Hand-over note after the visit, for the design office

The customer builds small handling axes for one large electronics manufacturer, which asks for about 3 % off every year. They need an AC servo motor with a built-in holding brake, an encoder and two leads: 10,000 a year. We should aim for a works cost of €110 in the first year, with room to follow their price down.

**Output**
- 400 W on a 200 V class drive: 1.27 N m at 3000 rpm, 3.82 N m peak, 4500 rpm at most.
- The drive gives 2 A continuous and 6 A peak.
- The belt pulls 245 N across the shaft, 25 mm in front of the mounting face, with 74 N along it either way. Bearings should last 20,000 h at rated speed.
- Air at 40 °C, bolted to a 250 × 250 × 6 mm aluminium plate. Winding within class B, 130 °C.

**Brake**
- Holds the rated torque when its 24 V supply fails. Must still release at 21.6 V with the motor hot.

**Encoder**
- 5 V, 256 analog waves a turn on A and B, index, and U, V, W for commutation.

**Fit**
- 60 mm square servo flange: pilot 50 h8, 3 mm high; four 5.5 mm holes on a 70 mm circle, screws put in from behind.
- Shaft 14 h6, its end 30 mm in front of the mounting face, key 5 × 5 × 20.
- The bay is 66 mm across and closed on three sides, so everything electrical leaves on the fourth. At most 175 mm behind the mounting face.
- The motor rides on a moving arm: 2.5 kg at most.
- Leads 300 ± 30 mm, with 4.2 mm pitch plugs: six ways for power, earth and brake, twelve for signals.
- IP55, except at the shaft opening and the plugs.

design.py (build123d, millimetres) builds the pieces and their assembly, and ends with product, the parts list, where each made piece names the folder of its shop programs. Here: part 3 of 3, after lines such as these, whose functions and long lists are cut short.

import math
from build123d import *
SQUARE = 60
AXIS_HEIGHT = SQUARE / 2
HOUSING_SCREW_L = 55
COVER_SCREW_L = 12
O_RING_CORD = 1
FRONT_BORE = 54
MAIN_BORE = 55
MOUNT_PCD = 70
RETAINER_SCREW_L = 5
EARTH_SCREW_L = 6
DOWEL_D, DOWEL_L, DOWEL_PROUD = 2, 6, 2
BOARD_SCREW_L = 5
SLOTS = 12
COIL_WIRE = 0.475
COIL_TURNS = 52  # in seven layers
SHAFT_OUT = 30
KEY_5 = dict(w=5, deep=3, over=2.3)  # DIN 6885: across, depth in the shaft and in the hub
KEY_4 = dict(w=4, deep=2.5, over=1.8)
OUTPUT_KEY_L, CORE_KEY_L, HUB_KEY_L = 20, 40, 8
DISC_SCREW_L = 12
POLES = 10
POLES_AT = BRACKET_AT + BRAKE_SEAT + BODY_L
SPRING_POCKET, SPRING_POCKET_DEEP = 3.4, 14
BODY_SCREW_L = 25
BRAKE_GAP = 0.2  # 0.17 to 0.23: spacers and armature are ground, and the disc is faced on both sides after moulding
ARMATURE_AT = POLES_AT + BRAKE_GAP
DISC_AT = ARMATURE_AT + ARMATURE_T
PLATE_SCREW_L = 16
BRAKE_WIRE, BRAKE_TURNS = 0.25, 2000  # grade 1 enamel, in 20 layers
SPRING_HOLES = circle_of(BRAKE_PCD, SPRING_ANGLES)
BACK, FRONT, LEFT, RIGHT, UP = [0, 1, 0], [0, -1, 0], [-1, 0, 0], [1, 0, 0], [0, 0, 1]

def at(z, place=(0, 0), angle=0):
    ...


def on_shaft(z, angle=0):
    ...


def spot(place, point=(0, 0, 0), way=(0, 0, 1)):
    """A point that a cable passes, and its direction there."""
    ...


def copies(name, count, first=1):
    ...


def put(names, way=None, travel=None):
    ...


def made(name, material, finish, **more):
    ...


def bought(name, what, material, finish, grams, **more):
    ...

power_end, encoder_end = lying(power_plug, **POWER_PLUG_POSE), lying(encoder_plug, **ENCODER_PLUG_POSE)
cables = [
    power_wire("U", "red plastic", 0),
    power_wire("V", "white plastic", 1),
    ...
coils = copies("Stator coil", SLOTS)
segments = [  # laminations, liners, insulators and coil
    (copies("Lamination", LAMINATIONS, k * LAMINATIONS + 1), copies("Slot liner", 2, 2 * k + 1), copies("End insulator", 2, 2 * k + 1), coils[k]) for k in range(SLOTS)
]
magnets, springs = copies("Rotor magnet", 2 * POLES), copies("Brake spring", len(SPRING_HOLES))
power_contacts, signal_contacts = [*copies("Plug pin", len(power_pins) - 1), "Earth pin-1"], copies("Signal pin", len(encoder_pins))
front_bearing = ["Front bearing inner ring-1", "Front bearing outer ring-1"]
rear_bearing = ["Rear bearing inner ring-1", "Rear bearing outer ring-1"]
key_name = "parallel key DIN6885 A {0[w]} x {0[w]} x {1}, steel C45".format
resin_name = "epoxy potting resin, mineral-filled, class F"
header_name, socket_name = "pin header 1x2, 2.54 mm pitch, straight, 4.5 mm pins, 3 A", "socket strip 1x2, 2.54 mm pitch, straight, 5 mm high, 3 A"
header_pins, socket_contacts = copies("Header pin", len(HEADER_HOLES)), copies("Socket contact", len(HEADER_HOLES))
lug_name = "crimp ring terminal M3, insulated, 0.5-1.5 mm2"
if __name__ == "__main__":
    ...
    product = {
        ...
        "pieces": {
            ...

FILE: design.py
            **made("Brake lining", "bakelite", "#4a3a2a plastic"),
            **made("Fixed plate", "steel DC01", "blackened steel"),
            **made("Armature", "steel DC01", "blackened steel"),
            **made("Brake spacer", "stainless steel 303", "stainless steel"),
            **made("Brake spring", "spring steel", "steel"),
            **made("Magnet body", "sintered steel", "blackened steel"),
            **made("Brake bobbin", "PBT-GF30 V0", "black plastic"),
            **made("Encoder hub", "stainless steel 430", "stainless steel"),  # it grows with heat nearly as glass does
            **made("Encoder board", "FR4", "green"),
            **made("Emitter board", "FR4", "green"),
            # Wire, resin, tape and putty are bought, and take their shapes in place
            **bought("Stator coil", f"enamelled copper wire {COIL_WIRE} mm, class F, {COIL_TURNS} turns, 200 V 2 A", "copper", "copper", 10.4),
            **bought("Brake coil", f"enamelled copper wire {BRAKE_WIRE} mm, class F, {BRAKE_TURNS} turns, 82 ohms, 24 V 7.0 W", "copper", "copper", 103),
            **bought("Encapsulation", resin_name, "epoxy resin", "clear", 12),
            **bought("Resin cap", resin_name, "epoxy resin", "clear", 20),
            **bought("Brake potting", resin_name, "epoxy resin", "clear", 4.8),
            **bought("Rotor magnet", "arc magnet, neodymium N42SH, 34.6 x 29.7 x 24.8", "neodymium magnet", "nickel", 3.8),
            **bought("Magnet wrap", "glass-fibre banding tape 0.2 mm", "glass-fibre tape", "#d9c98a plastic", 2),
            **bought("Balance weight", "epoxy balancing putty", "epoxy putty", "blue plastic", 0.03),
            **bought("Code disc", "glass code disc 30 x 12.5 x 1, 256 lines, index, 10-pole U V W", "glass", "clear", 1.5),
            **bought("Emitter", "collimated infrared LED for encoders, 850 nm, 50 mA, beam 4.4 mm, parallel within 2 degrees", "epoxy resin", "clear", 0.1),
            **bought("Sensor array", "array of nine PIN photodiodes for encoders, common anode, clear QFN-16 4 x 4", "epoxy resin", "clear", 0.04),
            **bought("Sensor mask", "chrome-on-glass reticle 4 x 4 x 0.5, four gratings a quarter line apart, five windows", "glass", "clear", 0.02),
            **bought("Emitter header", header_name, "nylon", "black plastic", 0.04),
            **bought("Header pin", header_name, "brass, tinned", "tin", 0.03),
            **bought("Emitter socket", socket_name, "nylon", "black plastic", 0.06),
            **bought("Socket contact", socket_name, "brass, tinned", "tin", 0.03),
            **bought("Brake socket", "high-temperature board socket, 2 mm pitch, keyed, 2 ways, 2 A, 125 C", "nylon PA46", "#efe8d2 plastic", 0.13),
            **bought("Brake plug", "high-temperature crimp plug, 2 mm pitch, keyed, 2 ways, 22 AWG, 2 A, 125 C", "nylon PA46", "white plastic", 0.13),
            **bought("Board socket", "board socket JST GH SM12B-GHS-TB, 12 ways, 1 A", "nylon", "#efe8d2 plastic", 0.4),
            **bought("Board plug", "crimp plug JST GHR-12V-S, 12 ways, 1 A", "nylon", "white plastic", 0.3),
            **bought("Power plug", "plug housing Mini-Fit Jr. 5559-06P, 6 ways, 600 V 9 A", "nylon", "#f6f0e0 plastic", 2.2),
            **bought("Encoder plug", "plug housing Mini-Fit Jr. 5559-12P, 12 ways", "nylon", "#f6f0e0 plastic", 3.8),
            **bought("Plug pin", "crimp pin Mini-Fit Jr. 5558, 18-24 AWG, 9 A", "brass, tinned", "tin", 0.15),
            **bought("Earth pin", "long first-mate crimp pin Mini-Fit Jr. 30490, 18-24 AWG, 9 A", "brass, tinned", "tin", 0.16),
            **bought("Signal pin", "crimp pin Mini-Fit Jr. 5558, 22-28 AWG, 1 A", "brass, tinned", "tin", 0.12),
            **bought("Earth lug", lug_name, "copper, tinned", "tin", 0.4),
            **bought("Lug sleeve", lug_name, "pvc", "black plastic", 0.08),
            **bought("Cable tie", "cable tie 2.5 x 100, nylon, 80 N", "pa66", "#55585f plastic", 0.3, flexible=True),
            **bought("Anchor tie", "cable tie 2.5 x 100, heat-stabilised nylon, 80 N", "pa66", "white plastic", 0.2, flexible=True),
            **bought("Lead tie", "cable tie 2.5 x 100, heat-stabilised nylon, 80 N", "pa66", "white plastic", 0.2, flexible=True),
            **bought("Rating label", "self-adhesive polyester label 42 x 25", "PET", "white plastic", 0.2),
            **bought("Output key", key_name(KEY_5, OUTPUT_KEY_L), "steel C45", "bright steel", 3.7),
            **bought("Core key", key_name(KEY_5, CORE_KEY_L), "steel C45", "bright steel", 7.6),
            **bought("Hub key", key_name(KEY_4, HUB_KEY_L), "steel C45", "bright steel", 0.9),
            **bought("Shim ring", "shim ring 12 x 18 x 1, steel, DIN 988", "steel strip, cold rolled", "bright steel", 1.1),
            **bought("Circlip", "shaft circlip DIN 471 15 x 1, groove 14.3 x 1.1", "spring steel", "blackened spring steel", 0.7),
            **bought("Wave washer", "wave spring washer for bearing 6001, 27.6 x 21 x 0.35, 2.35 high, 85 N at 1.4", "spring steel", "bright steel", 0.7, flexible=True),
            "Front bearing inner ring": {"bought": "BEARING 6202"},
            "Front bearing outer ring": {"bought": "BEARING 6202"},
            "Rear bearing inner ring": {"bought": "BEARING 6001"},
            "Rear bearing outer ring": {"bought": "BEARING 6001"},
            "Flange O-ring": {"bought": f"ORING {FRONT_BORE - 2 * O_RING_CORD}x{O_RING_CORD}"},
            "Bracket O-ring": {"bought": f"ORING {MAIN_BORE - 2 * O_RING_CORD}x{O_RING_CORD}"},
            "Housing screw": {"bought": f"ISO4762 M3x{HOUSING_SCREW_L}", "finish": "blackened steel"},
            "Brake screw": {"bought": f"ISO4762 M2.5x{BODY_SCREW_L}"},
            "Hub screw": {"bought": f"ISO7380 M3x{DISC_SCREW_L}"},
            "Board dowel": {"bought": f"ISO2338 {DOWEL_D}x{DOWEL_L}"},
            "Cover screw": {"bought": f"ISO7045 M3x{COVER_SCREW_L}"},
            "Plate screw": {"bought": f"ISO7045 M2.5x{PLATE_SCREW_L}"},
            "Retainer screw": {"bought": f"ISO7045 M2x{RETAINER_SCREW_L}", "finish": "zinc steel"},
            "Board screw": {"bought": f"ISO7045 M2x{BOARD_SCREW_L}"},
            "Earth washer": {"bought": "DIN137 M3", "finish": "zinc steel"},
            "Earth screw": {"bought": f"ISO7045 M3x{EARTH_SCREW_L}", "finish": "zinc steel"},
        },
        "bodies": {
            "stator": ["Frame-1"],
            "rotor": [
                "Shaft-1", "Output key-1", "Core key-1", "Hub key-1", *copies("Rotor core", 2), *magnets, "Magnet wrap-1", *copies("Balance weight", 2),
                front_bearing[0], rear_bearing[0], "Circlip-1", "Brake hub-1", "Shim ring-1", "Encoder hub-1", "Code disc-1", "Hub screw-1",
            ],
            "friction disc": ["Disc carrier-1", "Brake lining-1"],
            "armature": ["Armature-1"],
        },
        "joins": [
            # The frame is shrunk onto the ring of segments, which no one sheet fills; the resin then bonds sheets, winding and frame into one block
            *[[a, b, "glue"] for sheets, *_ in segments for a, b in zip(sheets, sheets[1:])],
            *[[name, sheets[0], "glue"] for sheets, liners, *_ in segments for name in liners],
            *[[name, sheet, "glue"] for sheets, _, ends, _ in segments for name, sheet in zip(ends, (sheets[0], sheets[-1]))],
            *[[wound, name, "tie"] for *_, ends, wound in segments for name in ends],
            *[[name, "Connection board-1", "solder"] for name in coils],
            *[[name, "Encapsulation-1", "glue"] for name in (*coils, *[sheets[0] for sheets, *_ in segments], "Connection board-1", "Frame-1")],
            *[[name, "Resin cap-1", "glue"] for name in ("Connection board-1", "Frame-1", "Power outlet-1", "Lead tie-1")],
            *[[name, "Shaft-1", "press"] for name in ("Output key-1", "Core key-1", "Hub key-1", front_bearing[0], rear_bearing[0])],
            *[[name, "Shaft-1", "glue"] for name in (*copies("Rotor core", 2), "Brake hub-1")],  # retaining compound
            ["Circlip-1", "Shaft-1", "snap"],
            *[[name, f"Rotor core-{k // POLES + 1}", "glue"] for k, name in enumerate(magnets)],
            *[[name, "Magnet wrap-1", "glue"] for name in magnets],
            *[[f"Balance weight-{k}", f"Rotor core-{k}", "glue"] for k in (1, 2)],
            ["Brake lining-1", "Disc carrier-1", "overmould"],
            ["Brake coil-1", "Brake bobbin-1", "linked"], ["Brake coil-1", "Brake socket-1", "solder"], ["Brake plug-1", "Brake socket-1", "press"],
            *[[name, "Brake potting-1", "glue"] for name in ("Magnet body-1", "Brake bobbin-1", "Brake coil-1", "Brake socket-1")],
            ["Code disc-1", "Encoder hub-1", "glue"],
            ["Hub screw-1", "Shaft-1", "glue"],  # thread locker; the screws of case, retainer and brake have it too, unlisted
            *[[name, "Encoder board-1", "solder"] for name in ("Board socket-1", *socket_contacts, "Sensor array-1")],
            *[[name, "Emitter board-1", "solder"] for name in ("Emitter-1", *header_pins)],
            ["Sensor mask-1", "Sensor array-1", "glue"], *[[a, b, "press"] for a, b in zip(header_pins, socket_contacts)],
            *[[name, "Brake housing-1", "press"] for name in copies("Board dowel", 2)],
            ["Board plug-1", "Board socket-1", "press"],  # it latches, and the latch is not drawn
            ["Power outlet-1", "Frame-1", "snap"], ["Encoder outlet-1", "Encoder cover-1", "snap"],
            ["Rating label-1", "Frame-1", "glue"],
            *[[name, "Power plug-1" if name in power_contacts else "Encoder plug-1", "press"] for name in power_contacts + signal_contacts],  # their lances catch, and are not drawn
        ],
        "joints": [
            {"name": "brake", "type": "slide", "on": "stator", "moves": "armature", "at": [0, ARMATURE_AT, AXIS_HEIGHT], "axis": FRONT, "range": [0, BRAKE_GAP]},
            {"name": "shaft", "type": "hinge", "on": "stator", "moves": "rotor", "at": [0, 0, AXIS_HEIGHT], "axis": FRONT, "after": {"brake": BRAKE_GAP}},
            {"name": "disc float", "type": "slide", "on": "rotor", "moves": "friction disc", "at": [0, DISC_AT, AXIS_HEIGHT], "axis": FRONT, "range": [0, BRAKE_GAP], "after": {"brake": BRAKE_GAP}},
        ],
        "stops": [
            {"joint": "brake", "at": 0, "between": ["Armature-1", "Brake lining-1"]},
            {"joint": "brake", "at": BRAKE_GAP, "between": ["Armature-1", "Magnet body-1"]},
            {"joint": "disc float", "at": 0, "between": ["Brake lining-1", "Fixed plate-1"]},
            {"joint": "disc float", "at": BRAKE_GAP, "between": ["Brake lining-1", "Armature-1"]},
        ],
        "springs": [
            {"copy": name, "from": ["armature", list(at(ARMATURE_AT, hole).position)], "to": ["stator", list(at(POLES_AT - SPRING_POCKET_DEEP, hole).position)]}
            for name, hole in zip(springs, SPRING_HOLES)
        ],
        "drives": [
            {"joint": "shaft", "by": ["Stator coil-1", "Rotor magnet-1"], "rated": 1.27, "peak": 3.82, "speed": 4500 * 6, "brake": True},
        ],
        "tools": [{"on": "Shaft-1", "at": [0, -25, AXIS_HEIGHT], "payload_kg": 25}],  # for 245 N across the shaft, and 5 kg cm2 of load inertia
        "cables": cables,
        "order": [
            *[{"group": f"segment {k}", "steps": [
                put(sheets[0]), *[put(name, BACK, 5) for name in sheets[1:]],
                put(liners, BACK, 55), put(ends[0], FRONT, 10), put(ends[1], BACK, 10), {"put": [wound], "in_place": "wound"},
            ]} for k, (sheets, liners, ends, wound) in enumerate(segments, 1)],
            {"group": "wound stator", "steps": [put("@segment 1"), *[put(f"@segment {k}", BACK, 70) for k in range(2, SLOTS + 1)], put("Connection board-1", BACK, 15)]},
            {"group": "rotor and flange", "steps": [
                put("Shaft-1"), put(["Core key-1", "Hub key-1"], spot(on_shaft(0), way=(1, 0, 0))[2], 15),
                put("Rotor core-1", BACK, 145), put("Rotor core-2", BACK, 120), put(magnets[:POLES], FRONT, 80), put(magnets[POLES:], BACK, 120),
                {"put": ["Magnet wrap-1"], "in_place": "wound"}, put("Balance weight-1", FRONT, 60), put("Balance weight-2", BACK, 90),
                put("Flange-1", FRONT, 55), put(front_bearing, FRONT, 50), put("Circlip-1", FRONT, 40),
                put("Bearing retainer-1", FRONT, 40), put(copies("Retainer screw", 3), FRONT, 15), put("Flange O-ring-1", BACK, 150),
            ]},
            {"group": "bracket", "steps": [put("Middle bracket-1"), put("Bracket O-ring-1", FRONT, 10), put("Bracket O-ring-2", BACK, 10)]},
            {"group": "lined disc", "steps": [put("Disc carrier-1"), put("Brake lining-1", BACK, 10)]},  # in the mould
            {"group": "wound bobbin", "steps": [put("Brake bobbin-1"), {"put": ["Brake coil-1"], "in_place": "wound"}, put("Brake socket-1", LEFT, 10)]},
            {"group": "magnet", "steps": [put("Magnet body-1"), put("@wound bobbin", BACK, 35), {"put": ["Brake potting-1"], "in_place": "poured"}]},
            {"group": "rear end", "steps": [put("Brake housing-1"), put(copies("Board dowel", 2), BACK, 10), put("Wave washer-1", FRONT, 60)]},
            {"group": "emitter", "steps": [put("Emitter board-1"), put("Emitter-1", BACK, 10), put(["Emitter header-1", *header_pins], BACK, 10)]},
            {"group": "disc and hub", "steps": [put("Encoder hub-1"), put("Code disc-1", BACK, 10)]},
            {"group": "board", "steps": [put("Encoder board-1"), put("Board socket-1", BACK, 10), put("Sensor array-1", FRONT, 10), put("Sensor mask-1", FRONT, 10), put(["Emitter socket-1", *socket_contacts], FRONT, 10)]},
            {"group": "cover", "steps": [put("Encoder cover-1"), put("Encoder outlet-1", LEFT, 15), {"put": ["Anchor tie-1"], "in_place": "tied"}]},
            {"group": "power plug", "steps": [put("Power plug-1"), put(power_contacts, spot(power_end, way=(0, 0, -1))[2], 25)]},
            {"group": "encoder plug", "steps": [put("Encoder plug-1"), put(signal_contacts, spot(encoder_end, way=(0, 0, -1))[2], 25)]},
            put("Frame-1"), put("@wound stator", BACK, 80), {"put": ["Encapsulation-1"], "in_place": "poured"},
            put("Power outlet-1", LEFT, 15), {"put": ["Lead tie-1"], "in_place": "tied"}, {"put": ["Resin cap-1"], "in_place": "poured"},
            # A collet on the shaft's end keeps the rotor centred until the brake housing is on. The brake's plug stands up through the bracket.
            put("@rotor and flange", FRONT, 155), put("@bracket", BACK, 80), put(copies("Tie screw", 4), BACK, 145),
            put("@magnet", BACK, 70), put(copies("Brake screw", 3), BACK, 60), {"put": ["Brake plug-1"], "path": [[0, -5, 0], [-15, 0, 0]]},
            # The coil holds the armature down while the disc is turned onto its spline, in full view, and the plate is screwed on.
            put(springs + copies("Brake spacer", 3), BACK, 50), put("Armature-1", BACK, 35), put("Brake hub-1", BACK, 30),
            put("@lined disc", BACK, 30), put("Fixed plate-1", BACK, 25), put(copies("Plate screw", 3), BACK, 40),
            put("Shim ring-1", BACK, 20), put(rear_bearing, BACK, 20), put("@rear end", BACK, 65), put(copies("Housing screw", 4), BACK, 60),
            put("@emitter", BACK, 20), put(copies("Board screw", 2), BACK, 20), put("@disc and hub", BACK, 20),
            put("@board", BACK, 20), put(copies("Board screw", 3, first=3), BACK, 20), put("Board plug-1", RIGHT, 30),
            # Phasing: with the brake released, direct current from U to V draws the rotor onto a pole, and the brake is shut again.
            # A tube spanner turns the hub until track U switches, and holds it there while the screw draws it onto the cone.
            put("Hub screw-1", BACK, 20),
            put("Cover gasket-1", BACK, 25), put("@cover", BACK, 30), put(copies("Cover screw", 4), BACK, 35),
            put(["Earth lug-1", "Lug sleeve-1"], LEFT, 20), put("Earth washer-1", LEFT, 20), put("Earth screw-1", LEFT, 20), {"put": ["Cable tie-1"], "in_place": "tied"},
            put("@power plug", UP, 30), put("@encoder plug", UP, 40),
            put("Output key-1", spot(on_shaft(0), way=(1, 0, 0))[2], 15), put("Rating label-1", UP, 10),
        ],
        "show": [
            {"move": {"brake": BRAKE_GAP}, "seconds": 0.4},
            {"move": {"disc float": BRAKE_GAP / 2}, "seconds": 0.2},
            {"move": {"shaft": 720}, "seconds": 2.4},
            {"move": {"shaft": 450}, "seconds": 1},
            {"move": {"shaft": 0}, "seconds": 1.5},
            {"move": {"disc float": 0}, "seconds": 0.2},
            {"move": {"brake": 0}, "seconds": 0.4},
        ],
        "carries": [{"on": ["Shaft-1"], "newtons": 245}],
        "stands": False,
        "mounted": ["Flange-1"],
        "spec": {
            "size": [None, None, SQUARE], "grams": 2100, "volts": 200, "watts": 400, "ip": 55,  # but for the shaft's opening and the plugs
            "mates": [["Flange-1", f"PCD {MOUNT_PCD}"]],
            "loads": [
                {"on": "Shaft-1", "newtons": 245, "way": [0, 0, -1], "at": [0, -25, AXIS_HEIGHT]},
                {"on": "Shaft-1", "newtons": 74, "way": BACK, "at": [0, -SHAFT_OUT, AXIS_HEIGHT]},
                {"joint": "shaft", "newton_metres": 3.82},
            ],
        },
    }
